We make orthopaedic components and sell them through fitting clinics. The clinics ask for a complete left above-knee prosthetic leg, with a knee that controls its own resistance, for active women who change shoes often.

1. Volume is 3,000 legs a year. Works cost is to stay under 5,000 euros each.
2. Wearers weigh up to 100 kg. The structure must suit ISO 10328 for that weight.
3. The leg weighs at most 3.6 kg with its shoe.
4. The knee bends at least 100°, swings easily, and lets the wearer down stairs under control, resisting at least 65 N m.
5. With a flat battery she must still be able to walk, and to stand safely on a knee that holds 90 N m.
6. It runs 60 hours on a charge, eight of them walking. Clinics stock 7.4 V packs and 15 V chargers with a 5.5 x 2.1 plug.
7. It fits women's size 36 shoes (23 cm foot), from flat to a 60 mm heel. She adjusts it herself, without tools.
8. She can dress and sit cross-legged without taking the leg off. In walking it must resist 30 N m of twist.
9. Fitters align with their usual couplings: square pyramid on a 50 mm spherical dome, four M8 set screws at 10 N m, 30 mm tube. They need 6° each way.
10. The end of the limb may lie as little as 145 mm above the knee's centre. The shortest wearer's other knee is 482 mm above the floor in a 60 mm heel. Taller wearers use the same parts.
11. Under trousers the knee may be 85 mm wide and 100 mm deep, controls included.
12. It must stand rain and sweat, but not swimming.
13. Each socket follows a model of the limb that the clinic sends.

We are a precision machining and moulding shop. We have no composite lay-up, and the only titanium we can work is the soft unalloyed grade.

# The design

**What the wearer does to the leg**

1. *Load cases.* A 100 kg wearer pushing off puts about 1200 N on the forefoot. That point is 100 mm ahead of the ankle axle in high heels and 132 mm in flat shoes, so the ankle must hold 120 to 158 N m. The tube above it sees as much; at the knee and socket joint I carry 120 N m of bending. Twist is 30 N m.

**A knee that resists but never drives**

2. *Brake, not motor.* A motor with a 100:1 reducer needs only 0.65 N m for 65 N m, but each swing would drive it backwards, and a flat battery would leave a dragging knee. It also costs more. A hydraulic cylinder 25 mm behind the axis needs a 38 mm stroke for 100°, and its body would take the room behind the shin where the battery goes. I choose a magnetic-fluid brake on the knee axis: it fits between the bearings and swings with little drag without current.

3. *Sizing the brake.* 89 steel blades, each 0.2 mm thick, are splined alternately to shin and drum, with 90 films of 0.025 mm. At a fluid yield of 45 kPa between radii of 20.5 and 26 mm, torque is 90 x 2π/3 x 45 kPa x (26³ − 20.5³ mm³) = 76 N m. The stack is only 20 mm long. The coil takes 2.7 A at 1.85 ohm, or 13.5 W, so a thermistor and a thermal fuse lie on its winding.

4. *Standing without power.* A half-round shaft below the axis turns in front of a tooth on the drum. 90 N m at 38 mm is 2.4 kN. With a 7 mm tooth in a 9.5 mm span, that bends the half-round section to about 150 MPa at most. A guard rim behind the tooth lets the shaft turn only with the knee straight.

5. *End stops.* Full extension lands the drum on a horn of the frame. 120 N m at 34 mm is 3.5 kN on 2.9 x 19 mm, or 64 MPa. A polyurethane bumper is squeezed first. Full bend, at 120°, lands the drum's crown on the frame's roof.

**Heel height at the press of a button**

6. *Oil, not friction.* A friction clamp with two faces at 20 mm radius and a coefficient of 0.15 needs 158 / (2 x 0.15 x 0.02) = 26 kN, too much for a hand. Two 20 mm pistons, 20 mm ahead of the axle and behind it, lock on shut-in oil instead. In flat shoes the lever shrinks to 19.4 mm: 8.1 kN on 314 mm² is 260 bar. Warm oil adds pressure, so housing, seals and valves are rated for 450 bar. A spring keeps the valve spool shut, and pressing it frees the ankle over 28°.

7. *Bought foot springs.* We have no lay-up, so the carbon toe and heel blades are bought, rated for 100 kg. A silicone shell slips over them and comes off for access to the bolts.

**Turning the shin to dress**

8. *Rotator above the knee.* A flanged head turns in a steel body between bronze washers. Under 120 N m and 1000 N the washer's edge sees 39.6 + 2.8 = 42 MPa. A sprung pin with a tapered nose locks it with almost no play: 30 N m at 20 mm is 1.5 kN, or 77 MPa of mean shear. The head carries the next dome itself, so the two domes are only 33 mm apart and a long limb still fits.

**Couplings and tube**

9. *Bought titanium couplings.* I estimate 560 MPa at a receiver's screw hole. Unalloyed titanium yields near 275 MPa, so it loses. Stainless steel 420 at 34 HRC yields at 850 MPa, but pyramids, socket receiver and tube adapters would weigh 0.57 kg in it. We buy them in Ti-6Al-4V, which is as strong and 43% lighter, but dearer. The rotator's body stays steel, because the head turns in it and titanium galls.

10. *One adapter at both ends.* The same tube adapter serves top and bottom of the 30 mm tube, which saves a part number. In 7075 with a 26.2 mm bore, the tube sees 158 N m / 1109 mm³ = 142 MPa in flat shoes. The upper adapter is bonded; a collar clamps the lower one, so that toe-out can be set.

**Socket and knee body**

11. *Socket from sheet.* A laminate would be lighter and stiffer, but we cannot make it. PETG, 2.8 mm thick, is drawn over the limb model. A rigid foam base fills its end. Through that base a 7075 plate and a threaded anchor are screwed metal to metal, so the foam carries no preload. A stock liner with sealing lips holds by suction.

12. *Frame and covers.* A 7075 frame carries two side forks with 45 mm bearings. The main board lies in the frame, the battery behind it. Four PC-ABS covers enclose them, and a foam gasket round the frame turns rain to the back.

13. *No wire across a joint.* Coil, boards and strain gauges all sit on the shin. A magnet on the drum's arm is read through the sealed lid. Coil and sensor leads run down inside the outer fork.

**Making 3,000 a year**

- Blades: 267,000 a year, so blanked from hardened strip and lapped free of burrs.
- Shin frame and ankle housing: forged, then machined. The housing is a pressure body.
- Rotator body: turned, milled and tempered.
- Forks, drum, arms and spline: milled 7075.
- Tube clamp: investment cast, then bored and slit.
- Covers: injection moulded. The front and rear draw fore and aft, the sides sideways, and each seam has draft.
- Foot shell and rotator boot: pressed in silicone and stripped off their cores.
- Bought: foot blades, liner, bearings, fluid seals, coil, battery, oil valves, screws and dowel pins; also, to our drawings, the titanium pyramids, socket receiver and tube adapters, with the adapters' spigots ground.

**Assembly and service**

1. Fit lock shaft and main board to the frame, lower the drum over it, and add the inner fork.
2. Slide in spline, core and coil, stack the blades alternately, close with side plate and outer fork, and fill the brake through its two plugs.
3. Add gauges, battery, sensor board and the spring that helps extension, then lids and arms, then the covers, pad and knob.
4. Bolt the toe blade to the ankle base and the heel blade to the toe blade, build and pin on the ankle, fill it, and draw on the shell.
5. Cut the tube, join foot, knee, rotator and socket, and align with the shoe on.

The rotator's ring can be run down at a service to take up play.

**Check against the brief**

Two changes called for below are not yet in the model that follows: a further 0.45 kg off the leg, and a knee that still brakes on an empty pack. They hold up its release.

- Volume: the processes suit 3,000 a year.
- Cost: not costed, so the 5,000 euros are not shown; a parts and labour sum is due before release. Brake instead of motor, sheet socket and shared adapter serve it; the titanium couplings work against it.
- 100 kg and ISO 10328: to be tested. The ankle's relief valve opens at 300 bar, or 186 N m in 60 mm heels, where the pistons' lever is 19.7 mm, and its setting may stray by 5%. At 270 bar it would open at about the heel proof load by my estimate; at its lowest, 285 bar, it stays only 5% above. That is too thin to rely on, so the heel's lever must be worked out for every heel height. On the warmest oil a push-off adds half of its 260 bar to the valve's highest 315 bar. That makes 445 bar, hence the rating of 450 bar for housing, seals and valves. The forefoot proof load of 2240 N, at a push-off's lever in flat shoes, would give about 485 bar, or 560 on the warmest oil. That is above the rating, so all three are to be proved at 675 bar.
- 3.6 kg with shoe: missed. I estimate about 4.05 kg. With steel couplings it would be 4.3 kg, and Ti-6Al-4V saves only 0.25 kg of that. The other 0.45 kg has to be found piece by piece in the rest of the leg, first in the socket, shin frame and ankle housing.
- Bend: met, 120°.
- Stair resistance: 76 N m calculated, to be tested. It lets a 100 kg wearer sink once her weight acts more than 77 mm from the axis, so it will not hold her still on a deeply bent knee.
- Easy swing: seals and bearings drag an estimated 0.4 N m, to be tested. The fluid's own drag in the 90 thin films comes on top and has yet to be worked out.
- Flat battery: not fully met. The knee swings, but the hard blades may keep some magnetism, and so some drag, that the controller can then no longer wipe out. So it warns her by sounder and vibrator with 0.4 Ah left, about an hour's walking before it may shut down. From 0.2 Ah, which is nearly another hour's walking, it repeats the warning every minute and waits until she sits, with the knee bent, unloaded and still. Unloaded alone is not enough: the knee is so in every swing, and her next step would find no brake. Then it wipes the blades a last time, sounds again and shuts down. If she walks on until the pack is empty, the brake still fails under her. That stays open: the knee needs a device that brakes under her weight without current. The lock is sized for 90 N m.
- 60 hours: 60 x 0.028 + 8 x 0.18 = 3.1 Ah. A 3.5 Ah pack of 7.4 V gives 3.3 Ah before the knee may shut down; to be tested. The charger's plug fits.
- Shoes: met. 28° over about 150 mm from heel to ball covers 0 to 70 mm of heel, by a button; the foot is size 23.
- Dressing: met, the shin turns all round. The 30 N m twist is to be tested at pin, tube collar and the socket's pinched anchor.
- Alignment: met, 7° in any one direction at four standard couplings. Beyond half of that the fitter takes longer set screws, and at 7° the socket's coupling clears the rotator by less than 0.1 mm.
- Limb end: met, 130 mm above the knee's centre.
- Knee height: met, 482 mm. The tube is then 42 mm long with 41 mm of spigots in it, so nobody shorter can be served. Taller wearers need only a longer tube.
- Knee size: met, 74 mm wide over the lock knob and 88 mm deep over the pad.
- Rain and sweat: to be tested.
- Socket: met, each is formed over the clinic's model.

design.py (build123d, millimetres) builds the pieces and their assembly, and ends with product, the parts list, where each made piece names the folder of its shop programs. Its other words: bodies: what moves as one, the first standing still; joins: how the copies of a body hold; joints: a tree, each at 0 in the pose drawn; after: joints that move first; holds_by: the pair that keeps a setting, or hand, or load; flexible: thin and springy; stops: copies that meet at the end of a range; followers: pushed along until they touch; springs: their two ends; order: each copy with the way it comes from, and how far; show: about six seconds of the product at work; stands: false if it is held, hung or bolted down; comes_out: pulls right out; prop: only held or worked on; bends: pressed aside as the other moves; edge: stands at a table's edge; in_place: wound, tied or threaded where it sits; carries: the load of its use; yearly: how many are made in a year; spec: the ratings, loads, sizes and flows of such a product; drives: what moves each axis; harnesses: wires and cables with their ends, holds and runs, cut to length. Part 1 of 4:

FILE: design.py
"""Left above-knee prosthetic leg: socket, rotator, magnetic-fluid knee, pylon, heel-height ankle and foot."""
import functools
import math
from bisect import bisect
from itertools import accumulate

from build123d import *


# ---------------------------------------------------------------- axes (toes toward -y, outer side +x)
ANKLE_Y, ANKLE_Z = 7, 110
ANKLE_RANGE = (-4, 24)  # heels from 70 mm down to none
BASE_PITCH = sum(ANKLE_RANGE) / 2
ANKLE_BALL_Z, SHIN_BALL_Z = 171, 288  # centres of the domes at the pylon's ends
KNEE_Z, KNEE_BENT, KNEE_TRAVEL = 482, 32, 120
KNEE_BALL, ROTATOR_BALL = 18, 33  # knee axis to its dome's centre, and on to the rotator's
ALIGN = 7  # tilt of a pyramid joint, each way
TIGHT = 0.03  # press fit of the thin bronze and brass bushes, on the diameter
DOWEL_OVER = 0.01  # m6 dowels in H7 holes of their nominal size: 140 MPa of hoop stress at most at 4 mm, 100 at 8 mm

# ---------------------------------------------------------------- skins
# Upright rows: z, x0, x1, y0, y1, fullness (back, front), y of the widest line
UPRIGHT = Plane((0, 0, 0), x_dir=(0, 0, 1), z_dir=(0, 1, 0))
SHELL_ROWS = [(-209, -25, 25, -27, 24, (2.6, 3), 0), (-197, -28, 28, -30, 35, (2.8, 3.5), 0),
              (-177, -30, 30, -31, 45, (3, 3.9), 0), (-140, -32, 32, -33, 44.5, (3, 4.2), 0),
              (-100, -33, 33, -34, 43.5, (3, 4.6), 0), (-70, -34, 34, -35, 37, (3.5, 5), 0),
              (-40, -34, 34, -38, 26.5, (4.5, 5.3), 0), (-20, -35, 35, -42, 32, (5.4, 5.4), 0),
              (38, -35, 35, -42, 38, (6, 6), 0)]
HEAD_R, SHELL_WALL = 38, 2
SOCKET_ROWS = [(82, -27.5, 26.5, -28.5, 26, 2, 0), (95, -42, 37, -55, 31, 2.1, -8), (109, -58, 44, -81, 32, 2.3, -22),
               (130, -70, 49, -98, 33.5, 2.4, -33), (180, -75, 59, -103, 39, 2.5, -35),
               (250, -78, 74, -106, 52, 2.6, -29), (320, -81, 82, -109, 57, 2.6, -27),
               (376, -83, 85, -111, 60, 2.6, -26)]
SOCKET_BRIM = [(-95, 338), (-50, 340), (10, 358), (60, 368), (95, 370)]  # x, z of the trim line
SOCKET_WALL, LINER_GAP, LINER_WALL, LINER_TOP, LINER_DOME = 2.8, 0.3, 2, 330, 24
# The liner's three lips stand 6 mm out when free and are drawn folded to 3: they follow a limb that loses 8% of its volume.
LIPS, LIP_STAND, LIP_RISE, LIP_T, LIP_SQUEEZE, END_PAD = (246, 254, 262), 3, 5, 1.6, 0.45, (3, 17)  # the pad at its middle and its rim
VALVE, VALVE_D = Pos(-74.05, -35, 165) * Rot(0, 86, 0), 18
# Lying rows: distance ahead of the pylon, x0, x1, z0, z1, fullness (top, bottom), z of the widest line
LYING = Plane((0, 0, 0), x_dir=(0, -1, 0), z_dir=(0, 0, 1))
FOOT_ROWS = [(-75, -27, 31, 60, 142, (3.6, 4), 86), (-28, -30, 31, 53, 165, (3.6, 4), 76),
             (0, -32, 30, 40, 160, (3.4, 4), 60), (22, -35, 29, 28, 138, (3, 4), 46),
             (42, -39, 29, 17, 104, (2.5, 4), 32), (62, -44, 30, 9, 71, (2.3, 4.5), 22),
             (82, -48, 28, 6, 47, (2.3, 5), 17), (100, -48, 20, 6, 33, (2.6, 5), 15),
             (122, -44, 4, 6, 24, (2.6, 5), 14)]
FOOT_WALL = 2
FOOT_RIM_Z, FOOT_RIM_SLOPE = 122, 8
# Toes: x and y of the tip, width, height, splay
TOES = [(-32, -145, 23, 19, 1), (-13, -143, 15, 16, 0), (0, -134, 14, 15, -2), (11, -121, 13, 14, -4), (19, -106, 13, 13, -3)]
TOE_LENGTH, INSOLE_Z = 54, 6
PAD_OUTLINE = [(-18, -67), (18, -67), (23, 20), (-23, 20)]  # x, z
PAD_CORNER, PAD_PROUD, PAD_SUNK, PAD_BOND, PAD_RIM, PAD_DISH = 8, 1.2, 0.6, 0.1, 3.5, 0.5
BUTTON_X, BUTTON_Y, BUTTON_Z, BUTTON_D = 32.6, -5, -43, 15
BUTTON_NECK, BUTTON_WALL, BUTTON_GAP, SKIRT_SQUEEZE, GROMMET_GRIP = 11, 2.1, 0.6, 0.8, 0.2

# ---------------------------------------------------------------- modular pyramid joint: 50 mm dome, four M8 screws
# Heights count from the dome's centre. Pyramids, socket receiver and tube adapters are bought in Ti-6Al-4V, which yields at 850 MPa,
# as the rotator body's stainless steel does at 34 HRC.
# With the screws at 10 N m, 160 N m gives 380 MPa under a screw's point, 190 in the pyramid's root, and 560 at a receiver's screw hole (430 at rest).
# The fitter tightens the screws again after the trial walk, once their points have bedded.
DOME_R, DOME_FLAT_R, DOME_BASE_R = 25, 11.5, 19
PYRAMID_TOP, PYRAMID_H, PYRAMID_TAPER, PYRAMID_CORNER_D, ROOT_R = 16.5, 11, 14, 19, 3.2
# A screw-in pyramid is tightened to 140 N m by its flats, which bear 300. That gives 29 kN, and 160 N m needs 24 kN to keep its seat shut.
SEAT_Z, STUB_D, STUB_PITCH, STUB_L, STUB_HOLE, STUB_BORE, STUB_ROOF = 14, 24, 1, 9, 12.2, 17, 17
STUB_NECK_D, STUB_CORD, GLAND_D, GLAND_DEPTH = 22, 1.5, 24.4, 2.4  # at the ankle an O-ring on the stub's neck seals the oil
CORNER_ROOT_R = DOME_FLAT_R - PYRAMID_CORNER_D / 2
# Drum and rotator head have their own domes, and take only a titanium post. Of 120 N m its seat sees 45, and 6 kN of pull from the screws:
# that needs 16 kN, and tightening to 70 N m gives 22.
POST_D, POST_PITCH, POST_FLANGE_D, POST_SEAT, POST_RELIEF, POST_END, POST_FLOOR = 16, 0.75, 24, 19, 1.3, 12.4, 10.1
# All these threads are cut with a timed start, so that a tightened pyramid stands square; a pin under the receiver's cup then keys it.
KEY_PIN_D, KEY_PIN_L, KEY_PIN_HOLE, KEY_PIN_ANGLE, STUB_PIN, POST_PIN = 3, 8, 3.1, 45, (15.4, 18), (12, 21)  # radius and top
RECEIVER_D, CUP_R, RECEIVER_TOP, SOCKET_RECEIVER_D, SOCKET_CUP_R = 40, 17.5, 35, 42, 16
CAVITY_D, CAVITY_CORNER, CAVITY_TOP = 24.6, 5, 34  # square
# A screw has 6.3 mm in its thread when centred; from half the tilt on, the fitter takes the next length.
SET_SCREW_D, SET_SCREW_L, SET_SCREW_Z, SET_SCREW_POINT = 8, 12, 28.5, 5.5


def on_dome(r):
    return math.sqrt(DOME_R ** 2 - r ** 2)


NECK_Z = on_dome(DOME_FLAT_R)
PYRAMID_Z = NECK_Z + PYRAMID_H
SET_SCREW_TIP = PYRAMID_TOP / 2 - (PYRAMID_Z - SET_SCREW_Z) * math.tan(math.radians(PYRAMID_TAPER))
SET_SCREWS = [Rot(0, 0, 90 * k) * Pos(SET_SCREW_TIP, 0, SET_SCREW_Z) * Rot(0, 90 + PYRAMID_TAPER, 0) * Pos(0, 0, SET_SCREW_L)
              for k in range(4)]

# ---------------------------------------------------------------- pylon: 30 x 2 modular tube
TUBE_D, TUBE_WALL, ADAPTER_TOP, ADAPTER_BLEND = 30, 2, 37.5, 31
# An adapter's spigot is thickest at its rounded root, where 120 N m gives 300 MPa; the tube's mouths are chamfered to clear that.
TUBE_GRIP, SPIGOT_ROOT_R, SPIGOT_BORES, SPIGOT_TAPER, TUBE_CHAMFER = 20.5, 1.5, (20.5, 23), (41, 53), 1.5
TUBE_BORE, SPIGOT_PLAY = 26.2, 0.04  # the tube is bored to H7, so that it doesn't rock on the ground spigots
TUBE_L = SHIN_BALL_Z - ANKLE_BALL_Z - 2 * ADAPTER_TOP
# The upper adapter is bonded in. The tube's lower end is slit, and a short collar pinches it onto the lower adapter.
# The slit lies under the upper adapter's rear set screw, in the plane of walking, where no step shears its edges along each other
COLLAR_Z, COLLAR_D, COLLAR_GAP = (34.5, 43), (38, 32.5), 0.2
LUG_ANGLE, LUG_W, LUG_Y, PINCH_Y, PINCH_Z, SLIT_W, SLIT_L = 45, 20, 24, 19.2, 38.8, 1.6, 13

# ---------------------------------------------------------------- rotator, from the centre of the knee's dome
ROTATOR_D, ROTATOR_FOOT_D, ROTATOR_TOP, ROTATOR_BUTTON_ANGLE = 48, 33.6, 49.5, -135
BOWL_Z, BOWL_R, SHOULDER_D, SHOULDER_R, BOOT_T = 43.5, 44, 45.4, 15, 1
# The nose that flows from the bowl to the button: distance from the axis, then its section about the button's axis
NOSE_ROWS = [(16, -17, 17, -18, 9, 2, 0), (20, -14, 14, -14, 9, 2, 0), (24, -10.5, 10.5, -10, 8.5, 2, 0), (28, -7.5, 7.5, -7.5, 7, 2, 0),
             (31.5, -6.5, 6.5, -6.5, 6.5, 2, 0)]
CHAMBER_Z, FLANGE_D, FLANGE_T, HEAD_NECK_D, THRUST_T, RING_D, RING_PITCH = 35.5, 40, 7.5, 33, 0.5, 43, 1
# 120 N m with 1000 N is 42 MPa at the edge of the greased bronze washers, which bear 150. The ring is run down on them until the head
# turns with 3.5 N m, which is 1 kN. Two brass-tipped screws lock it, so that it can be taken up at a service.
RING_Z = CHAMBER_Z + FLANGE_T + 2 * THRUST_T
RING_SCREWS, RING_SCREW_D, RING_SCREW_L, RING_SCREW_Z = (-135, -75), 3, 3, 46.9  # angles from the button
RING_FLOOR, THRUST_BORE = RING_Z - 0.3, HEAD_NECK_D + 0.5  # the steel body guides the flange, and the ring never touches the neck
HEAD_RELIEF_R = 2  # a round groove in the neck's root runs out into the flange at the washer's bore
SPANNER_R, SPANNER_D, SPANNER_DEPTH = 18.7, 2, 2.5
# The pin's tapered nose wedges in the guide. The button leaves 0.2 of its point there, and turning cams that in.
# 35 N m gives 206 MPa in the hardened pin. The spring holds it with 8.5 N, and the button frees it at 15 N.
LOCK_D, LOCK_L, LOCK_TIP, LOCK_FLOOR, LOCK_TRAVEL, GUIDE_D = 5, 12, 23.3, -4, 3.1, 7
LOCK_PIN_D, NOSE_D, NOSE_L, POINT_L, STEM_Z = 4.98, 4.66, 2.3, 0.8, LOCK_TIP + 0.15
LOCK_SPRING_D, LOCK_WIRE = 4.7, 0.65
LOCK_Z = (CHAMBER_Z + RING_Z) / 2
HEAD_RELIEF_Z = LOCK_Z - ROTATOR_BALL + FLANGE_T / 2 + HEAD_RELIEF_R
GUIDE_HEAD, GUIDE_COLLAR, GUIDE_MOUTH, CAP_D, CAP_L = 11, 27, 31.5, 9, 8

# ---------------------------------------------------------------- socket anchor, from the knee axis: M36 x 1.5, slit and pinched
# The plate's square boss passes through the socket's base, and four screws draw the anchor onto it, metal to metal, with 9 kN each.
# Both are bedded in epoxy. The socket's base bears no preload, and 13 MPa at 120 N m with the bond not counted. No hole goes through the plate.
ANCHOR_THREAD, ANCHOR_PITCH, ANCHOR_D, ANCHOR_H, ANCHOR_DEPTH, RECEIVER_BORE, RUN_OUT = 36, 1.5, 46, 20.5, 13.5, 29.5, 2.5
EAR_X, EAR_W, EAR_SCREW_X, EAR_SCREW_Z, SLIT_X, JAW_X = -27.5, 16, -23, 5.5, -16.5, -9  # a cross slit frees two jaws
FLOOR_T, CAP_PLATE_D, CAP_PLATE_T, ANCHOR_SCREWS, ANCHOR_SCREW_R, ANCHOR_TAP = 10, 51, 5, 4, 10.2, 12.2
PLATE_BOSS, PLATE_BOSS_R, PLATE_RIM_T, BEDDING = 27, 4, 2, 0.4
AIR_SEAL_ID, AIR_SEAL_CORD, AIR_GROOVE_W, AIR_GROOVE_H = 38, 2, 2.8, 1.5
ANCHOR_GAP, RECEIVER_END = 0.5, ADAPTER_TOP + 11  # the gap over the receiver's shoulder is a third of a turn
ANCHOR_Z = KNEE_BALL + ROTATOR_BALL + ADAPTER_TOP + ANCHOR_GAP
CAP_PLATE_Z = ANCHOR_Z + ANCHOR_H + FLOOR_T
SOCKET_FLOOR, BASE_RISE = CAP_PLATE_Z + CAP_PLATE_T, 6
KEY_WAY = ((EAR_SCREW_X, 0, ANCHOR_Z + EAR_SCREW_Z), (0, 1, 0), 9.5, 40)  # for the pinch screw and its key

# ---------------------------------------------------------------- knee brake, about the knee axis
# The shut chamber is filled with magnetic fluid under vacuum through its two plugs; the seals' lips give as it warms.
# 2.7 A in 210 turns, which a 6.6 V pack still drives through the warm coil, gives 1.75 T in the core and 0.8 T in the 90 films.
# They shear at 45 kPa between radii 20.5 and 26: 76 N m. Seals and bearings drag 0.43 N m. Each stack is gauged dry, and sorted to within 0.1.
# Core and side plates are annealed. The hard blades keep up to 45 ampere-turns, which the bridge on the main board wipes out at each toe-off
# with a reversing current that dies away from 0.6 A (126 ampere-turns).
DRUM_R, DRUM_W, CROWN_Y, CROWN_Z = 31.5, 45, 20, 33
BAR_W, BAR_T, BAR_H, BAR_Z = 41, 3.7, 7, 26.5
BLADE_T, BLADE_GAP, BLADES = 0.2, 0.025, 89  # the blades float, and share the gaps between them
STACK = BLADES * (BLADE_T + BLADE_GAP) + BLADE_GAP
DRUM_BORE_R, SPLINE_R, SPLINE_BORE_R, FLUTES, FLUTE_D = 26.3, 20.2, 14.6, 12, 2.5
CORE_D, PILOT_D, PLATE_T, HUB_T, PLATE_D, SEAL_BORE, SEAL_W = 23, 10, 5, 1, 52, 56, 4
BEARING_ID, BEARING_OD, BEARING_W, SPIGOT_D, BEARING_SEAT = 45, 58, 7, 45.01, 58.02  # 6809 on k5, in H7; 2.2 kN of its static 5.4
TIES, TIE_R, TIE_HOLE, KEY_D, KEY_L, LEAD_Y, LEAD_Z, LEAD_D = 6, 17, 3.2, 3, 36, 10.8, -6.3, 3
PLATE_X, CORE_X, FLUTE_X, BEARING_X = STACK / 2 + PLATE_T, STACK / 2 - HUB_T - 0.02, STACK / 2 - 0.1, DRUM_W / 2 - BEARING_W
KEY_R = (SPLINE_R + SPLINE_BORE_R) / 2
COIL_L, COIL_R = 17.5, SPLINE_BORE_R - 0.3
FUSE_D, FUSE_L, BEAD_L, FUSE_R, FUSE_ANGLE, FUSE_GROOVE = 2.5, 9, 4, 15.4, -30, 3.2  # thermal fuse and thermistor on the winding
FILL_ANGLES, PLUG_D = (0, 200), 4
ARM_ANGLE, ARM_R, ARM_PITCH, ARM_W, ARM_X, ARM_T, ARM_POST, ARM_FOOT = 115, 31.6, 5, 10.4, 27.1, 1.8, (27, 29), 2
ARM_SCREWS = [(Rot(0, 0, ARM_ANGLE) * Pos(ARM_R, s * ARM_PITCH / 2)).position for s in (-1, 1)]
MAGNET_D, MAGNET_T = 6, 1.5  # 1.05 from the sensor, through the lid
STRIP_T, STRIP_H, SPIRAL_R, SPIRAL_STEP, HALF_TURNS, HOOK_R, TANG, TAIL = 1.4, 5.5, 8, 0.9, 11, 3, 7, 3.3
SPIRAL_X, SPIRAL_PRELOAD, STRIP_SLOT = -23.2, 80, 1.6
TAIL_R, TAIL_SET = 2, 4  # the tail is overbent by its play, so that it wedges in its seat and holds the coils apart
HOOK_X = math.sqrt((SPIRAL_R - HOOK_R) ** 2 - HOOK_R ** 2)
HOOK_ANGLE = 90 + math.degrees(math.atan2(HOOK_R, HOOK_X))

# ---------------------------------------------------------------- knee stops and hand lock, with the knee straight
# The drum's raised front fills the window. Its end squeezes the bumper and lands on the frame's horn: 120 N m is 3.5 kN and 64 MPa there.
# At full bend the crown lands on the frame's roof. Half a turn of the lock shaft puts its round half ahead of the drum's tooth.
# Behind the tooth a guard rim runs on to the crown, 0.3 over the shaft's flat: the shaft turns only with the knee straight.
DRUM_CLEAR, STOP_R, HORN_Y, HORN_W = 32.5, 35.4, -38.5, 19
BUMPER_L, BUMPER_H, BUMPER_T, BUMPER_SQUEEZE = 9, 5.5, 4, 0.7
TOOTH_R, TOOTH_X, TOOTH_RAMP, GUARD_END = 38, (-17, -10), 255, 48
BOLT_Y, BOLT_Z, BOLT_D, JOURNAL_D, BOLT_X, DETENT_X, DETENT_HOLE = 2, -38.3, 10, 8, (-28.5, -1), -5.2, 2.2
STEP_Z, DIAL_D, DIAL_X, DIAL_T, DIAL_NECK, DOG_W, DOG_H = -38.5, 21, -35, 3.5, 15, 5, 2.2
BOLT_TURN, STOP_PIN_D, STOP_PIN_L, STOP_PIN_R = 180, 2, 8, 6.3  # a pin in the fork ends the knob's turn both ways
PLUNGER_D, PLUNGER_L, PLUNGER_BALL, PLUNGER_Y = 5, 12, 3, BOLT_Y + BOLT_D / 2 + 0.2

# ---------------------------------------------------------------- shin, from the knee axis
FORK_IN, FORK_OUT, FORK_R, RECESS_R, SPRING_RECESS_R, RECESS_X = 22.9, 26, 26.5, 20, 19, 20
FRAME_W, FRAME_FRONT, FRAME_BACK, FORK_END, WAIST_Y, WEB_T = 38, -27, 19, -86, -22.5, 3
FRAME_END, FRAME_NECK, NECK_D = SHIN_BALL_Z - SEAT_Z - KNEE_Z, -197, 37
NECK_ROOT_R = 1
BAY_FRONT, BAY_BACK, BAY_END, BAY_TOPS = -18.5, 10.5, -192, {1: -36, -1: -47}
LEDGE_W, LEDGE_Y, LEDGE_Z, JACK_Z, JACK_L, JACK_HOLE = 16, 33, -166, -182, 13, 11.5
FORK_SCREWS = [(y, z) for y in (-22.5, 14.5) for z in (-44, -78)]
DOWELS, DOWEL_D, DOWEL_L, DOWEL_X = [(y, -57) for y, _ in FORK_SCREWS[::2]], 4, 14, 11  # 8 deep in the frame, with 1.2 kN at most
FORK_WINDOW = (-14, -79, 7, -56)
CHANNEL_X, CHANNEL_Y, CHANNEL_W, CHANNEL_END = 23.7, 4.5, 7, -66  # cable way in the outer fork
SENSOR_X, SENSOR_T, SENSOR_BOX, SENSOR_POSTS = 23.3, 1, (-11.5, -11.5, 5.5, 11.5), [(0, 8.2), (-8.2, 0)]
# A lid on an adhesive gasket shuts each fork's recess, and runs down through the deck: the cable way opens on the dry side only.
LID_T, LID_GASKET_T, LID_END, LID_SCREWS, BUTTON_HOLE = 0.4, 0.3, -55, [(-21, -36), (14.5, -36)], 7
LID_X = FORK_OUT + LID_GASKET_T + LID_T
BOARD_X, BOARD_T, SWITCH_H, BOARD_BOX = 5, 1.6, 13, (-17.5, -186, 9.5, -38.5)
BOARD_POSTS = [(-4, -53), (-4, -84), (-4, -122), (-4, -163)]
PLUGS = {"angle": (1, -63), "coil": (-4, -73), "battery": (4, -96), "gauges": (-4, -106), "charger": (4, -159)}
PIPE_X, PIPE_Y, PIPE_Z, PIPE_D, PIPE_L = 7.5, 10, -85, 4, 31  # light pipe from the status lamps to the rear cover
PACK_W, PACK_T, PACK_L, STRAP_Z, STRAP_W, STRAP_T, STRAP_SCREW_Y = 37, 19, 68, -130.5, 12, 1, 14.8
FOAM_T, FOAM_SQUEEZE, FOAM_L = 3, 1, 42
PACK_Y = FRAME_BACK + FOAM_T - FOAM_SQUEEZE
GAUGE_Z, GAUGE_W, GAUGE_T = -102, 12, 1.6

# ---------------------------------------------------------------- knee covers: front and rear are drawn along y, the two sides along x
WINDOW_W, WINDOW_FRONT, SLOT_W, SLOT_END = 46, -24, 50.4, -50
LIP_Y, LIP_R, LIP_X, LIP_ARC = -1, 37.6, 29.5, (72, 140)
# y, z of the crease on which the front cover meets the sides; it ends in a notch beside each lip
CREASE = [(-15.5, -216), (-21.5, -190), (-25, -140), (-27, -100), (-29, -70), (-32, -42), (-36, -18), (-36, -2), (-33.5, 10), (-28, 19.5), (-21, 26)]
REAR_SEAM = [(7, -216), (20, -198), (29, -175), (30, -140), (29, -100), (25.5, -70), (21.5, SLOT_END + 1)]
SEAM_GAP, SEAM_DRAFT, LAP_W, LAP_T, RIB_T, RIB_DRAFT, RIB_SPLIT = 0.3, 4, 1.7, 1.4, 1.5, 0.75, 18.5
SIDE_WALL = SHELL_WALL + 0.2
# The side covers' tongues lie under the front and rear covers, which are screwed to the frame: seam, then x and z where each tongue's edge starts and ends
LAPS = [(-1, (21.2, -194), (23.6, -92)), (-1, (24, -4), (24, 14)), (1, (14, -194), (14, -62))]
# A deck in the covers presses a foam gasket onto frame and forks, so that what falls into the slot runs off at the back.
DECK_Z, GASKET_W, GASKET_H, GASKET_SQUEEZE = -52.5, 3, 3, 0.7
KNEEL_RIB_Z, HORN_SCREWS, FRONT_SCREW, FLOOR_SCREWS = -5, [(-8, -13.5), (8, -13.5)], (FRAME_FRONT, -61), [(-13.5, -19), (13.5, -19)]
SHELL_SCREWS = [(-20, -64), (12, -64)]  # y, z on the inner side
REAR_SCREWS = [(FRAME_BACK, -64), (LEDGE_Y, -171)]
COVER_SCREWS = [*((Vector(-FORK_OUT, y, z), Vector(-1, 0, 0)) for y, z in SHELL_SCREWS),
                *((Vector(0, y, z), Vector(0, math.copysign(1, y), 0)) for y, z in (*REAR_SCREWS, FRONT_SCREW))]
BOSS_D, BOSS_FLOOR, HORN_HEAD = 9.5, 3, 2.3

# ---------------------------------------------------------------- ankle, from its axle
# Both chambers and the reserve under the pyramid are filled with oil under vacuum, then to 1 bar against a closed-cell foam accumulator.
# A check valve tops the chambers up from the reserve as the oil cools or weeps; pressing the button joins all three and lets any surplus back.
# Warm oil presses alike in both chambers, and a relief valve lets it out of the rear one at 300 bar, within 5%. That is 188 N m, or 2510 N on the heel's edge:
# a heel strike gives 150 bar, and ISO 10328 proves with 2240 N. The valve's restrictor passes 0.05 ml/s, so a harder landing of 0.05 s slips 0.02 degrees.
# 1200 N on the toe is 120 N m in high heels and 158 N m in flat shoes. That is 8.1 kN on the front piston and 260 bar, or 445 on the warmest oil.
# Housing, seals and valves are rated for 450 bar or more, which is 158 MPa in the cylinder wall, and are proved at 675.
PISTON_Y, PISTON_D, PISTON_L, CHAMBER_TOP, PIN_D, BUSH_D, OIL_BAR = 20, 20, 28, 37, 8, 10, 450
PISTON_SEAL_ID, PISTON_CORD, PISTON_GROOVE, BACKUP_T = 17, 1.8, (21.5, 25.3), 1.3
PISTON_SEAL_Z = (sum(PISTON_GROOVE) + BACKUP_T) / 2
BASE_W, BASE_R, BASE_FLOOR, BASE_BOTTOM, TONGUE_W, TONGUE_R, BASE_BOLTS = 32, 9, -11, -21, 20, 9.5, (-3, 17)
HOUSING_BOTTOM = BASE_R + PISTON_Y * math.sin(math.radians(ANKLE_RANGE[1] - BASE_PITCH))
HOUSING_TOP = ANKLE_BALL_Z + SEAT_Z - ANKLE_Z
SKIRT_Z, BARREL_W, BARREL_L, RIB_X, RIB_W, RIB_L, BLEND_R = 20, 30, 67, 20.5, 7, 30, 2
HEM, HEM_R = [(4.6, 37), (26, 21)], 3.2  # y, z: the skirt's edge rises from front and back toward the rib
HOUSING_ROWS = [(SKIRT_Z, -17, 17, -34, 34, 3.4, 0), (30, -18, 18, -34, 34, 3, -2), (40, -19, 19, -33, 33, 2.7, -3),
                (52, -19, 19, -29, 31, 2.4, -4), (62, -19, 19, -27, 25, 2.2, -6), (69, -20, 20, -27, 16, 2, -7),
                (76, -20, 20, -27, 13, 2, -7)]
PISTON_HOLLOW, SPOOL_SPRING_D, SPOOL_WIRE = (13.5, 19), 11.8, 0.9  # the spring gives 11 N shut and 17 N pressed, against 6 N of seal drag
FILL_Y, FILL_Z, FILL_TAP, FILL_DEPTH, SEAL_LEAD = 25.5, 57, 8, 14, 0.4  # the fill screw, on the side of the reserve; lead-ins for the seals
SPOOL_Z, SPOOL_BOSS_X, SPOOL_BOSS_D, KNOB_D, KNOB_X, KNOB_L = 56, 24.5, 16, 12, 24.5, 4
SPOOL_D, SPOOL_TRAVEL, SPOOL_FLOOR, SPOOL_SEALS, SPOOL_NECKS = 8, 4.5, 13, (-16, -8.5, 0.5, 11), ((-6.5, -1.5), (2.5, 9))
SPOOL_SEAL_ID, SEAL_CORD, SEAL_GROOVE, CLIP_D, CLIP_T = 5.35, 1.5, 2, 6, 0.7
# The ports end in galleries with 30 degree flanks, so that no seal crosses a drilled edge: front chamber, rear chamber, reserve.
GALLERIES, GALLERY_FLANK, GALLERY_ANGLE = ((2, 5), (-7, -1), (-14, -10)), 1.4, 30
GALLERY_R = SPOOL_D / 2 + GALLERY_FLANK * math.tan(math.radians(GALLERY_ANGLE))
PORT_D, PORT_ANGLE, PORTS = 1.5, 30, [(sum(g) / 2, s) for g, s in zip(GALLERIES, (-1, 1))]
PORT_BORE, PORT_STEP, PORT_L = 2.5, 8, 25  # each port narrows this far from the spool's axis
RESERVE_Z, RESERVE_ANGLE, CHECK_Y, CHECK_D, CHECK_L = HOUSING_TOP - STUB_HOLE, 42, -14, 8, 7  # both valves are M8 x 1
RELIEF_Z, RELIEF_L, RELIEF_TOP, VENT_Y, VENT_D, VENT_L, VENT_ANGLE = 41, 9, 53.3, 2.5, 2, 19, 56  # the relief valve, and its way to the reserve
VENT_SPOT = (3, 2.5)  # diameter and depth of the spot face on which that way starts

# ---------------------------------------------------------------- foot: a bought pair of carbon laminate leaves
# 1200 N gives 340 MPa at the toe and 400 at the heel, under half the laminate's strength. Straights, their thicknesses, and the top face's bends (radius, angle):
FOOT_TAIL, FOOT_RUNS, FOOT_TS, FOOT_BENDS = 27, (46, 46, 19), (7, 5.5, 3.5), ((40, -45), (38, 55))
HEEL_RUNS, HEEL_TS, HEEL_BENDS, BLADE_BOLTS, BLADE_MID = (28, 70), (7, 4.5), ((34, -50),), (7, 21), -7
FOOT_PLAN = [(-148, -21), (-99, -22), (-48, -34), (0, -33), (0, -3), (-48, 11), (-99, 19), (-148, 21)]  # from the tip
HEEL_PLAN = [(-130, -18), (-80, -19), (0, -18), (0, 10), (-80, 20), (-130, 23)]
# At a hard heel strike the heel blade lands on a bumper round the rear base washer, which keeps it off both bolts' heads.
HEEL_BUMPER_W, HEEL_BUMPER_L, HEEL_BUMPER_T, HEEL_BUMPER_R, HEEL_BUMPER_HOLE = 32, 20, 8, 5, 16.5
# The shell beds each blade's tip over this length, where 1200 N is under 2 MPa. Between the beds it leaves the blades a room to flex in (y, z).
# The toe blade slides into its pocket, and the heel blade snaps under a ledge, from which a shoehorn frees it.
TOE_BED, HEEL_BED, BED_GRIP, BED_MOUTH = 26, 26, 4, 30
BLADE_ROOM = [(-88, 0), (33, 0), (33, 67), (49, 69), (49, 74), (80, 72), (80, 150), (-104, 150), (-104, 14), (-88, 13)]
FOOT_DRAIN, FOOT_DRAIN_D = (-10, -70), 4

# ---------------------------------------------------------------- sandal
SOLE_PLAN = [(-26, -150), (0, -141), (22, -114), (33, -76), (30, -30), (28, 20), (27, 58), (2, 79),
             (-23, 58), (-26, 20), (-34, -30), (-50, -82), (-49, -130)]
STRAP_GAP, SUEDE_T = 0.2, 2
BUCKLE_Y, BUCKLE_BAR, BUCKLE_T, PRONG_W, ANKLE_STRAP_X = 17, 3, 1, 1.5, 33


# ---------------------------------------------------------------- lofted bodies
def outline(x, y0, y1, z0, z1, n, mid):
    """The section at x: y0 to y1 wide at height mid, z0 to z1 high; n 2 is an ellipse, 6 nearly square."""
    y, half, edges, spans = (y0 + y1) / 2, (y1 - y0) / 2, [], 14
    for high, power in zip((z1 - mid, z0 - mid), n):
        turns = [k * math.pi / 400 for k in range(401)]
        rise = [math.sin(t) ** (2 / power) if 0 < k < 400 else 0 for k, t in enumerate(turns)]
        across = [math.copysign(abs(math.cos(t)) ** (2 / power), math.cos(t)) for t in turns]
        fine = [Vector(x, y + half * a, mid + high * r) for a, r in zip(across, rise)]
        run = [0, *accumulate((b - a).length for a, b in zip(fine, fine[1:]))]
        spots = [(bisect(run, s := run[-1] * k / spans) - 1, s) for k in range(1, spans)]
        between = [fine[i] + (fine[i + 1] - fine[i]) * ((s - run[i]) / (run[i + 1] - run[i])) for i, s in spots]
        ways = [Vector(0, 0, math.copysign(run[-1] / spans, way * high)) for way in (1, -1)]
        edges.append(Edge.make_spline([fine[0], *between, fine[-1]], ways, parameters=list(range(spans + 1)), scale=False))
    return Wire(edges)


def closing(row, depth, how):
    """Rows that close an end over depth: a "dome", or a "barrel" with rounded rims."""
    x, y0, y1, z0, z1, n, mid = row
    y, rows = (y0 + y1) / 2, []
    for f in (0.12, 0.2, 0.3, 0.4, 0.5, 0.6, 0.7, 0.8, 0.87, 0.93, 0.97, 0.99, 1):
        wide, tip = (f, 2.2) if how == "dome" else ((1 - (1 - f * f) ** 3) ** (1 / 6), 3.4)
        rows.append((x + depth * (1 - math.sqrt(1 - f * f)), y + (y0 - y) * wide, y + (y1 - y) * wide,
                     mid + (z0 - mid) * f, mid + (z1 - mid) * f, tuple(tip + (p - tip) * f ** 3 for p in n), mid))
    return rows


def even(rows, count):
    """Rows at even steps, on curves through the given ones that never overshoot them."""
    flat = [(*r[:5], *r[5], r[6]) for r in rows]
    steps = [math.hypot(b[0] - a[0], max(abs(v - u) for u, v in zip(a[1:5], b[1:5]))) for a, b in zip(flat, flat[1:])]
    rates = [[(v - u) / h for u, v in zip(a, b)] for a, b, h in zip(flat, flat[1:], steps)]
    inner = [[2 * p * q / (p + q) if p * q > 0 else 0 for p, q in zip(a, b)] for a, b in zip(rates, rates[1:])]
    slopes, out = [rates[0], *inner, rates[-1]], []
    for i in range(count):
        s, k = i * sum(steps) / (count - 1), 0
        while k < len(steps) - 1 and s > steps[k]:
            s, k = s - steps[k], k + 1
        t, h = s / steps[k], steps[k]
        r = [(1 + 2 * t) * (1 - t) ** 2 * a + t * (1 - t) ** 2 * h * p + t * t * (3 - 2 * t) * b + t * t * (t - 1) * h * q
             for a, b, p, q in zip(flat[k], flat[k + 1], slopes[k], slopes[k + 1])]
        out.append((*r[:5], (r[5], r[6]), r[7]))
    return out


def inset(rows, wall):
    rows = [(*r[:5], r[5] if isinstance(r[5], tuple) else (r[5], r[5]), r[6]) for r in rows]
    near = [(rows[max(k - 1, 0)], rows[min(k + 1, len(rows) - 1)]) for k in range(len(rows))]
    return [(r[0], *(r[i] + wall * math.hypot(1, (b[i] - a[i]) / (b[0] - a[0])) * (1 if i % 2 else -1) for i in range(1, 5)), *r[5:])
            for r, (a, b) in zip(rows, near)]


def body(rows, at, wall=0, start=None, end=None, count=28):
    """A smooth solid through rows, or with wall the room inside it. start, end: (depth, how) closes that end."""
    rows = inset(rows, wall)
    for way, how in ((1, start), (-1, end)):
        first, *rest = rows[::way]
        first = (first[0] + way * (wall if how else -wall / 2), *first[1:])
        rows = ((closing(first, way * (how[0] - wall), how[1]) if how else [first]) + rest)[::way]
    return Solid.make_loft([at * outline(*r) for r in even(rows, count)])


@functools.cache
def knee_skin(wall=0):
    return body(SHELL_ROWS, UPRIGHT, wall, end=(HEAD_R, "barrel"), count=44)


@functools.cache
def socket_skin(wall=0):
    """The socket's outside, or the room that an even wall leaves in it."""
    if not wall:
        return body(SOCKET_ROWS, UPRIGHT)

    def inside(face, u, v):
        normal = face.normal_at(u, v)
        way = normal if 0 < v < 1 else Vector(normal.X, normal.Y) / (1 - normal.Z ** 2)  # both ends stay flat
        return face.position_at(u, v) - way * wall

    halves, rows, spans = socket_skin().faces().sort_by(SortBy.AREA)[-2:], 40, 14
    return Solid.make_loft([Wire([Edge.make_spline([inside(face, j / spans, k / rows) for j in range(spans + 1)], parameters=list(range(spans + 1)))
                                  for face in halves]) for k in range(rows + 1)])


@functools.cache
def foot_skin(wall=0):
    return body(FOOT_ROWS, LYING, wall, start=(28, "dome"), end=(10, "dome"), count=36)


def toe(x, y, wide, high, splay):
    """One toe: a root inside the forefoot, a knuckle, a waist and a round pad."""
    rows = [(-TOE_LENGTH * back, -wide * w, wide * w, lift, high * h, (2.2, 2.6), high * 0.45)
            for back, w, lift, h in ((1, 0.3, 4, 0.9), (0.6, 0.54, 1.5, 1.2), (0.38, 0.52, 1, 1.08), (0, 0.54, 0, 0.95))]
    return Pos(x, y, INSOLE_Z) * Rot(0, 0, splay) * body(rows, LYING, end=(wide * 0.55, "dome"), count=20)


def nail(x, y, wide, high, splay):
    rows = [(-wide * back, -wide * 0.3, wide * 0.3, high * 0.5, high * 0.99, 2.6, high * 0.78) for back in (0.8, 0.12)]
    return Pos(x, y, INSOLE_Z) * Rot(0, 0, splay) * body(rows, LYING, start=(wide * 0.2, "dome"), end=(wide * 0.35, "dome"), count=14)


# ---------------------------------------------------------------- shared sketches and features
UP = (Align.CENTER, Align.CENTER, Align.MIN)
DOWN = (Align.CENTER, Align.CENTER, Align.MAX)


def shape(points, plane=Plane.XZ):
    """A closed sketch; a third number is the radius of the arc that leads to that point."""
    with BuildSketch(plane) as sketch:
        with BuildLine():
            for a, b in zip(points, [*points[1:], points[0]]):
                if len(b) == 3:
                    RadiusArc(a[:2], b[:2], b[2])
                else:
                    Line(a[:2], b)
        make_face()
    return sketch.sketch


def side(x):
    """The plane across the leg at x; its own x and y are the leg's y and z."""
    return Plane.YZ.offset(x)


def polar(r, angle):
    return r * math.cos(math.radians(angle)), r * math.sin(math.radians(angle))


def box_between(x0, y0, x1, y1, radius, mode=Mode.ADD):
    with Locations(((x0 + x1) / 2, (y0 + y1) / 2)):
        RectangleRounded(abs(x1 - x0), abs(y1 - y0), radius, mode=mode)


def drilled(at, way, d, depth, tip=None):
    """A hole from at along way; tip is the size of the drill whose point ends it."""
    with Locations(Plane(at, z_dir=way)):
        Cylinder(d / 2, depth, align=UP, mode=Mode.SUBTRACT)
        if tip:
            with Locations((0, 0, depth)):
                Cone(tip / 2, 0, 0.3 * tip, align=UP, mode=Mode.SUBTRACT)


def lead_in(at, way, d, size):
    with Locations(Plane(at, z_dir=way)):
        Cone(d / 2 + size, d / 2 - size, 2 * size, align=UP, mode=Mode.SUBTRACT)


def pyramid_profile():
    """From the axis over the pyramid's blank to the top of its dome."""
    corner = PYRAMID_CORNER_D / 2
    return [(0, PYRAMID_Z), (corner, PYRAMID_Z), (corner, NECK_Z + CORNER_ROOT_R), (DOME_FLAT_R, NECK_Z, -CORNER_ROOT_R)]


def dome_profile(base_r):
    """From the axis over a dome that takes a post."""
    return [(0, NECK_Z), (DOME_FLAT_R, NECK_Z), (base_r, on_dome(base_r), DOME_R)]


def key_pin(radius, top):
    """The top of a key pin, looking down it."""
    return Pos(*polar(radius, KEY_PIN_ANGLE), top) * Rot(180, 0, 0)


def key_pin_holes(radius):
    return PolarLocations(radius, 4, KEY_PIN_ANGLE)


def cut_key_pin_hole(dome, pin):
    top = Plane(dome * key_pin(*pin))
    drilled(top.origin - top.z_dir * 2, top.z_dir, KEY_PIN_HOLE, KEY_PIN_L + 2, KEY_PIN_HOLE)


def cut_post_seat(centre_z=0):
    cut_key_pin_hole(Pos(0, 0, centre_z), POST_PIN)
    for d, floor in ((POST_FLANGE_D + 0.1, POST_SEAT), (POST_D, POST_FLOOR)):
        drilled((0, 0, centre_z + floor), (0, 0, 1), d, DOME_R)


def pyramid_waste():
    """What is cut from one side of the blank, in radius and height."""
    top, neck = PYRAMID_TOP / 2, PYRAMID_TOP / 2 - PYRAMID_H * math.tan(math.radians(PYRAMID_TAPER))
    with BuildSketch() as sketch:
        Polygon((neck, NECK_Z), (DOME_R, NECK_Z), (DOME_R, PYRAMID_Z), (top, PYRAMID_Z), align=None)
        fillet(sketch.vertices().sort_by(Axis.X)[0], ROOT_R)
    return sketch.sketch


def cut_pyramid_flats():
    for k in range(4):
        extrude(Rot(0, 0, 90 * k) * (Plane.XZ * pyramid_waste()), DOME_R, both=True, mode=Mode.SUBTRACT)


def receiver_profile(outside=RECEIVER_D, cup=CUP_R):
    """From the cavity over the spherical cup to the outside."""
    rim = on_dome(cup)
    return [(CAVITY_D / 2, on_dome(CAVITY_D / 2)), (cup, rim, DOME_R), (outside / 2 - 0.4, rim), (outside / 2, rim + 0.4)]


def cavity(turn=0):
    with BuildSketch() as sketch:
        RectangleRounded(CAVITY_D + 0.1, CAVITY_D + 0.1, CAVITY_CORNER, rotation=turn)
    return sketch.sketch


def cut_set_screw_holes(turn):
    with Locations(*[Rot(0, 0, turn) * place for place in SET_SCREWS]):
        Cylinder(SET_SCREW_D / 2, 2 * SET_SCREW_L, mode=Mode.SUBTRACT)


def cut_receiver(turn=0, top=CAVITY_TOP):
    extrude(cavity(turn), top, mode=Mode.SUBTRACT)
    cut_set_screw_holes(turn)


# ---------------------------------------------------------------- socket
def anchor_screws():
    return PolarLocations(ANCHOR_SCREW_R, ANCHOR_SCREWS, 180 / ANCHOR_SCREWS)


def plate_boss(gap=0):
    with BuildSketch() as sketch:
        RectangleRounded(PLATE_BOSS + 2 * gap, PLATE_BOSS + 2 * gap, PLATE_BOSS_R + gap)
    return sketch.sketch


def socket_room(wall, z0, z1):
    return socket_skin(wall) & Solid.make_box(300, 300, z1 - z0, Plane((-150, -150, z0)))


def over_brim():
    with BuildSketch() as sketch:
        with BuildLine():
            Spline(*SOCKET_BRIM)
            Polyline(SOCKET_BRIM[-1], (SOCKET_BRIM[-1][0], 400), (SOCKET_BRIM[0][0], 400), SOCKET_BRIM[0])
        make_face()
    return sketch.sketch


def make_socket():
    with BuildPart() as part:
        add(socket_skin())
        add(socket_skin(SOCKET_WALL), mode=Mode.SUBTRACT)
        extrude(Plane.XZ * over_brim(), 150, both=True, mode=Mode.SUBTRACT)
        drilled(*KEY_WAY)
        drilled(VALVE.position - VALVE.z_axis.direction * 5, VALVE.z_axis.direction, VALVE_D, 15)
    return part.part


def socket_base_blank():
    with BuildPart() as part:
        add(socket_room(SOCKET_WALL + 0.1, ANCHOR_Z + BASE_RISE, SOCKET_FLOOR))
        drilled((0, 0, CAP_PLATE_Z), (0, 0, 1), CAP_PLATE_D + 0.6, CAP_PLATE_T)
        with BuildSketch(Plane.XY.offset(CAP_PLATE_Z)):
            Circle(AIR_SEAL_ID / 2 + AIR_GROOVE_W)
            Circle(AIR_SEAL_ID / 2, mode=Mode.SUBTRACT)
        extrude(amount=-AIR_GROOVE_H, mode=Mode.SUBTRACT)
        with BuildSketch(Plane.XY.offset(ANCHOR_Z + ANCHOR_H)):
            add(anchor_outline())
            offset(amount=BEDDING)
        extrude(amount=-ANCHOR_H, mode=Mode.SUBTRACT)
        extrude(Pos(0, 0, CAP_PLATE_Z) * plate_boss(BEDDING), -FLOOR_T, mode=Mode.SUBTRACT)
    return part.part


def make_socket_base():  # rigid polyurethane foam of 500 kg/m3; 120 N m is 0.6 MPa in its bond to the socket
    with BuildPart() as part:
        add(socket_base_blank())
        drilled(*KEY_WAY)
    return part.part


def limb_row(z, gap):
    """The socket's inside at z, less gap."""
    rows = inset(even(inset(SOCKET_ROWS, 0), 200), SOCKET_WALL + gap)
    return (z, *min(rows, key=lambda row: abs(row[0] - z))[1:])


@functools.cache
def limb(wall=0):
    """The liner as it is worn: round at its end, and drawn in under its lips."""
    tip, low, high = SOCKET_FLOOR + END_PAD[0], LIPS[0] - 2, LIPS[-1] + LIP_RISE + 2
    rows = [limb_row(z, LIP_STAND if low <= z <= high else LINER_GAP) for z in (165, 180, 205, low - 16, low, high, high + 16, 310, LINER_TOP)]
    return body([(tip, *limb_row(tip + LINER_DOME, LINER_GAP)[1:]), *rows], UPRIGHT, wall, start=(LINER_DOME, "dome"), count=40)


def liner_lip(z):
    cone = lambda lift, gap: Solid.make_loft([UPRIGHT * outline(*limb_row(z + lift, LIP_STAND + LINER_WALL / 2 + gap)),
                                              UPRIGHT * outline(*limb_row(z + LIP_RISE - lift, gap - LIP_SQUEEZE))], ruled=True)
    return cone(0, 0) - cone(-0.1, LIP_T)


def make_liner():  # a stock size, which stretches to the limb
    with BuildPart() as part:
        add(limb())
        for z in LIPS:
            add(liner_lip(z))
        add(limb(LINER_WALL), mode=Mode.SUBTRACT)
    return part.part


def make_end_pad():  # foamed in the socket under the standing wearer, trimmed and glued back
    with BuildPart() as part:
        add(socket_room(SOCKET_WALL + 0.1, SOCKET_FLOOR, SOCKET_FLOOR + END_PAD[1]))
        add(limb(), mode=Mode.SUBTRACT)
    return part.part

def make_air_valve():
    with BuildPart() as part:
        Cylinder(VALVE_D / 2 + 3, 5, align=DOWN)
        fillet(part.edges().sort_by(Axis.Z)[0], 2)
        Cylinder(VALVE_D / 2 - 0.05, SOCKET_WALL, align=UP)
        drilled((0, 0, SOCKET_WALL), (0, 0, -1), 4, 5)
    return part.part


def anchor_blank():
    r, thread, mouth = math.hypot(EAR_X, EAR_W / 2) + 0.3, ANCHOR_THREAD / 2, ANCHOR_DEPTH - RUN_OUT
    with BuildPart() as part:
        revolve(shape([(0, ANCHOR_DEPTH), (thread + 0.2, ANCHOR_DEPTH), (thread + 0.2, mouth), (thread, mouth), (thread, 0),
                       (r, 0), (r, ANCHOR_H), (0, ANCHOR_H)]), Axis.Z)
    return part.part


def anchor_outline():
    with BuildSketch() as sketch:
        Circle(ANCHOR_D / 2)
        box_between(EAR_X, -EAR_W / 2, 0, EAR_W / 2, 0.5)
        fillet([v for v in sketch.vertices() if -ANCHOR_D / 2 < v.X < -1], 3.2)
    return sketch.sketch


def make_anchor():
    with BuildPart() as part:
        add(anchor_blank())
        extrude(anchor_outline(), ANCHOR_H, mode=Mode.INTERSECT)
        with Locations(Plane((0, 0, ANCHOR_DEPTH), x_dir=(1, 0, 0), z_dir=(0, 0, -1))), anchor_screws():
            CounterSinkHole(3.2, 6.72, ANCHOR_H, 90)
        with Locations((SLIT_X, 0)):
            Box(ANCHOR_D, SLIT_W, ANCHOR_H, align=(Align.MAX, Align.CENTER, Align.MIN), mode=Mode.SUBTRACT)
        with Locations((JAW_X, 0, ANCHOR_DEPTH)):
            Box(ANCHOR_D, ANCHOR_D, SLIT_W, align=(Align.MAX, Align.CENTER, Align.MAX), mode=Mode.SUBTRACT)
        for y, way, d in ((0, -1, 5), (0, 1, 5.5), (EAR_W / 2, 1, 9)):
            drilled((EAR_SCREW_X, y, EAR_SCREW_Z), (0, way, 0), d, ANCHOR_D)
    return part.part


def anchor_plate_blank():
    r, boss = CAP_PLATE_D / 2, AIR_SEAL_ID / 2 - 1
    with BuildPart() as part:
        revolve(shape([(0, -FLOOR_T), (boss, -FLOOR_T), (boss, 0), (r, 0), (r, PLATE_RIM_T), (boss - 2, CAP_PLATE_T), (0, CAP_PLATE_T)]), Axis.Z)
    return part.part


def make_anchor_plate():
    with BuildPart() as part:
        add(anchor_plate_blank())
        with BuildSketch():
            Circle(CAP_PLATE_D / 2)
            add(plate_boss(), mode=Mode.SUBTRACT)
        extrude(amount=-FLOOR_T, mode=Mode.SUBTRACT)
        for place in anchor_screws():
            drilled(place.position - (0, 0, FLOOR_T), (0, 0, 1), 6, ANCHOR_TAP, 5)
    return part.part


def socket_receiver_blank():
    thread, relief, bore = ANCHOR_THREAD / 2, ADAPTER_TOP + RUN_OUT, RECEIVER_BORE / 2
    with BuildPart() as part:
        revolve(shape([*receiver_profile(SOCKET_RECEIVER_D, SOCKET_CUP_R), (SOCKET_RECEIVER_D / 2, ADAPTER_TOP),
                       (thread - 1.1, ADAPTER_TOP), (thread - 1.1, relief), (thread, relief), (thread, RECEIVER_END - 1),
                       (thread - 1, RECEIVER_END), (bore, RECEIVER_END), (bore, RECEIVER_TOP), (CAVITY_D / 2, CAVITY_TOP - 1.5)]), Axis.Z)
    return part.part


def make_socket_receiver():
    with BuildPart() as part:
        add(socket_receiver_blank())
        cut_receiver()
    return part.part


# ---------------------------------------------------------------- rotator
def bowl_profile(grow=0):
    """From the bowl's foot over its belly to its shoulder."""
    return [(ROTATOR_FOOT_D / 2 + grow, on_dome(SOCKET_CUP_R)), (ROTATOR_D / 2 + grow, BOWL_Z, -BOWL_R), (SHOULDER_D / 2 + grow, ROTATOR_TOP, -SHOULDER_R)]


def rotator_body_blank():
    thread, chamber = RING_D / 2, FLANGE_D / 2
    with BuildPart() as part:
        revolve(shape([*receiver_profile(cup=SOCKET_CUP_R)[:2], *bowl_profile(), (thread, ROTATOR_TOP),
                       (thread, RING_FLOOR + 1.6), (thread + 0.2, RING_FLOOR + 1.6), (thread + 0.2, RING_FLOOR), (chamber + 0.3, RING_FLOOR),
                       (chamber, RING_FLOOR - 0.3), (chamber, CHAMBER_Z), (CAVITY_D / 2, CHAMBER_Z)]), Axis.Z)
    return part.part


def make_rotator_body():  # the button's seat lies along x
    with BuildPart() as part:
        add(rotator_body_blank())
        cut_receiver(-ROTATOR_BUTTON_ANGLE, CHAMBER_Z)
        for angle in RING_SCREWS:
            drilled((0, 0, RING_SCREW_Z), (*polar(1, angle), 0), RING_SCREW_D, ROTATOR_D)
        drilled((0, 0, LOCK_Z), (1, 0, 0), GUIDE_D, ROTATOR_D)
    return part.part


def bowl(grow, past=0):
    """The solid bowl; past carries its ends on."""
    (foot, low), _, (shoulder, high, _) = profile = bowl_profile(grow)
    ends = [(shoulder, high + past), (0, high + past), (0, low - past), (foot, low - past)] if past else [(0, high), (0, low)]
    with BuildPart() as part:
        revolve(Rot(0, 0, 180) * shape([*profile, *ends]), Axis.Z)
    return part.part


@functools.cache
def boot_form():
    with BuildPart() as part:
        add(bowl(BOOT_T))
        add(body(NOSE_ROWS, Plane.XY.offset(LOCK_Z), count=14))
    return part.part


def make_rotator_boot():  # it snaps over the bowl's belly; the set screws lie sunk in its windows
    with BuildPart() as part:
        add(boot_form())
        add(bowl(0, 1), mode=Mode.SUBTRACT)
        drilled((0, 0, LOCK_Z), (1, 0, 0), GUIDE_HEAD, GUIDE_MOUTH)
        cut_set_screw_holes(-ROTATOR_BUTTON_ANGLE)
    return part.part


def rotator_head_blank():
    r, neck = FLANGE_D / 2 - 0.03, HEAD_NECK_D / 2
    low = LOCK_Z - ROTATOR_BALL - FLANGE_T / 2
    with BuildPart() as part:
        revolve(shape([*dome_profile(neck), (neck, low + FLANGE_T), (r, low + FLANGE_T), (r, low + 0.4), (r - 0.4, low), (0, low)]), Axis.Z)
        with Locations((0, 0, HEAD_RELIEF_Z)):
            Torus(THRUST_BORE / 2, HEAD_RELIEF_R, mode=Mode.SUBTRACT)
    return part.part


def make_rotator_head():  # greased; it turns only by hand and without load
    way = Vector(1, 0, 0).rotate(Axis.Z, ROTATOR_BUTTON_ANGLE)
    with BuildPart() as part:
        add(rotator_head_blank())
        cut_post_seat()
        drilled(way * FLANGE_D / 2 + (0, 0, LOCK_Z - ROTATOR_BALL), -way, LOCK_D, FLANGE_D / 2 - LOCK_FLOOR, LOCK_D)
    return part.part


def make_rotator_ring():
    r, bore, high = RING_D / 2, THRUST_BORE / 2, ROTATOR_TOP - RING_Z
    with BuildPart() as part:
        revolve(shape([(bore, 0), (r - 0.6, 0), (r, 0.6), (r, high), (bore, high)]), Axis.Z)
        for s in (-1, 1):
            drilled((s * SPANNER_R, 0, high), (0, 0, -1), SPANNER_D, SPANNER_DEPTH, SPANNER_D)
    return part.part


def make_thrust_washer():
    with BuildPart() as part:
        with BuildSketch():
            Circle(FLANGE_D / 2 - 0.15)
            Circle(THRUST_BORE / 2, mode=Mode.SUBTRACT)
        extrude(amount=THRUST_T)
    return part.part


def make_lock_pin():
    r = LOCK_PIN_D / 2
    with BuildPart() as part:
        revolve(shape([(0, -LOCK_L), (r, -LOCK_L), (r, -POINT_L - NOSE_L), (NOSE_D / 2, -POINT_L), (1, 0), (0, 0)]), Axis.Z)
    return part.part


def make_button_guide():
    """A bush for the lock pin, whose head guides the button."""
    r, bore, seat, wall, lip = (GUIDE_D + TIGHT) / 2, NOSE_D / 2, LOCK_TIP - POINT_L, ROTATOR_D / 2, STEM_Z + 1.5
    start, cup = seat - NOSE_L, CAP_D / 2 + 0.15
    with BuildPart() as part:
        revolve(shape([(LOCK_PIN_D / 2, start), (r - 0.3, start), (r, start + 0.5), (r, wall), (GUIDE_HEAD / 2, wall),
                       (GUIDE_HEAD / 2, GUIDE_MOUTH), (cup, GUIDE_MOUTH), (cup, GUIDE_COLLAR), (1.65, GUIDE_COLLAR), (1.65, lip), (bore, lip),
                       (bore, seat)]), Axis.Z)
    return part.part


def make_button_stem():
    head, top = NOSE_D / 2 - 0.1, GUIDE_COLLAR + LOCK_TRAVEL + CAP_L - 1.5 - STEM_Z
    with BuildPart() as part:
        revolve(shape([(0, 0), (head, 0), (head, 1.5), (1.47, 1.5), (1.47, top - 0.3), (1.2, top), (0, top)]), Axis.Z)
    return part.part


def make_rotator_button():
    r = CAP_D / 2
    with BuildPart() as part:
        revolve(shape([(1.5, 0), (r, 0), (r, CAP_L - 2), (r - 2, CAP_L, -2), (0, CAP_L), (0, CAP_L - 1.5), (1.5, CAP_L - 1.5)]), Axis.Z)
    return part.part


# ---------------------------------------------------------------- knee brake
def flutes(radius):
    return PolarLocations(radius, FLUTES, 180 / FLUTES)


def keys():
    """Two dowels through forks, side plates and spline line up the tie holes and carry the braking torque."""
    return PolarLocations(KEY_R, 2, 90)


def drum_outline(tooth=False):
    """The barrel with its crown and raised front; tooth adds the lock's tooth and guard rim."""
    with BuildSketch() as lugs:
        Rectangle(STOP_R + 1, BAR_Z, align=(Align.MAX, Align.MIN))
        Circle(STOP_R, mode=Mode.INTERSECT)
        if tooth:
            Polygon((0, 0), polar(DRUM_R, TOOTH_RAMP), (BOLT_Y, BOLT_Z + BOLT_D / 2), (BOLT_Y, -TOOTH_R - 2), (TOOTH_R + 2, -TOOTH_R - 2),
                    polar(2 * TOOTH_R, GUARD_END), align=None)
            Circle(TOOTH_R, mode=Mode.INTERSECT)
            Polygon((0, 0), polar(TOOTH_R, GUARD_END), (CROWN_Y, CROWN_Z), align=None)
            with Locations((BOLT_Y, BOLT_Z)):
                Circle(BOLT_D / 2 + 0.1, mode=Mode.SUBTRACT)
    with BuildSketch() as sketch:
        Circle(DRUM_R)
        Rectangle(2 * CROWN_Y, CROWN_Z, align=(Align.CENTER, Align.MIN))
        fillet([v for v in sketch.vertices() if v.X > 0 and 1 < v.Y < BAR_Z], 3.2)
        add(lugs.sketch)
    return sketch.sketch


def make_drum():
    crown, seat, seal = CROWN_Z - KNEE_BALL, BEARING_SEAT / 2, SEAL_BORE / 2
    half = [(FLUTE_X, DRUM_BORE_R), (FLUTE_X, seal), (BEARING_X - 0.3, seal), (BEARING_X, seal + 0.3),
            (BEARING_X, seat), (DRUM_W / 2 - 0.3, seat), (DRUM_W / 2, seat + 0.3), (DRUM_W / 2, 0)]
    with BuildPart() as part:
        extrude(side(0) * drum_outline(), DRUM_W / 2, both=True)
        extrude(side(TOOTH_X[0]) * drum_outline(tooth=True), TOOTH_X[1] - TOOTH_X[0], dir=(1, 0, 0))
        revolve(Pos(0, 0, KNEE_BALL) * shape([*dome_profile(DOME_BASE_R), (DOME_BASE_R, crown), (0, crown)]), Axis.Z)
        cut_post_seat(KNEE_BALL)
        revolve(shape([*((-x, r) for x, r in half[::-1]), *half], Plane.XY), Axis.X, mode=Mode.SUBTRACT)
        with BuildSketch(side(0)):
            with flutes(DRUM_BORE_R):
                Circle(FLUTE_D / 2)
        extrude(amount=FLUTE_X, both=True, mode=Mode.SUBTRACT)
        for s in (-1, 1):
            for p in ARM_SCREWS:
                drilled((s * DRUM_W / 2, p.X, p.Y), (-s, 0, 0), 2, 5.5, 1.6)
        for angle in FILL_ANGLES:
            drilled((0, 0, 0), (0, *polar(1, angle)), PLUG_D, TOOTH_R)
    return part.part


def make_crown_bar():
    """A soft bar on the drum's ledge; with the knee straight it shuts the window, so that no cloth is drawn in."""
    with BuildPart() as part:
        with BuildSketch():
            RectangleRounded(BAR_W, BAR_H, 1.5)
        extrude(amount=BAR_T, taper=1)
        fillet(part.edges().group_by(Axis.Z)[-1], 1.2)
    return part.part


def make_outer_blade():
    with BuildPart() as part:
        with BuildSketch():
            Circle(DRUM_BORE_R - 0.15)
            with flutes(DRUM_BORE_R):
                Circle(FLUTE_D / 2 - 0.1)
            Circle(SPLINE_R + 0.3, mode=Mode.SUBTRACT)
        extrude(amount=BLADE_T)
    return part.part


def make_inner_blade():
    with BuildPart() as part:
        with BuildSketch():
            Circle(DRUM_BORE_R - 0.3)
            Circle(SPLINE_R + 0.15, mode=Mode.SUBTRACT)
            with flutes(SPLINE_R):
                Circle(FLUTE_D / 2 - 0.1)
        extrude(amount=BLADE_T)
    return part.part
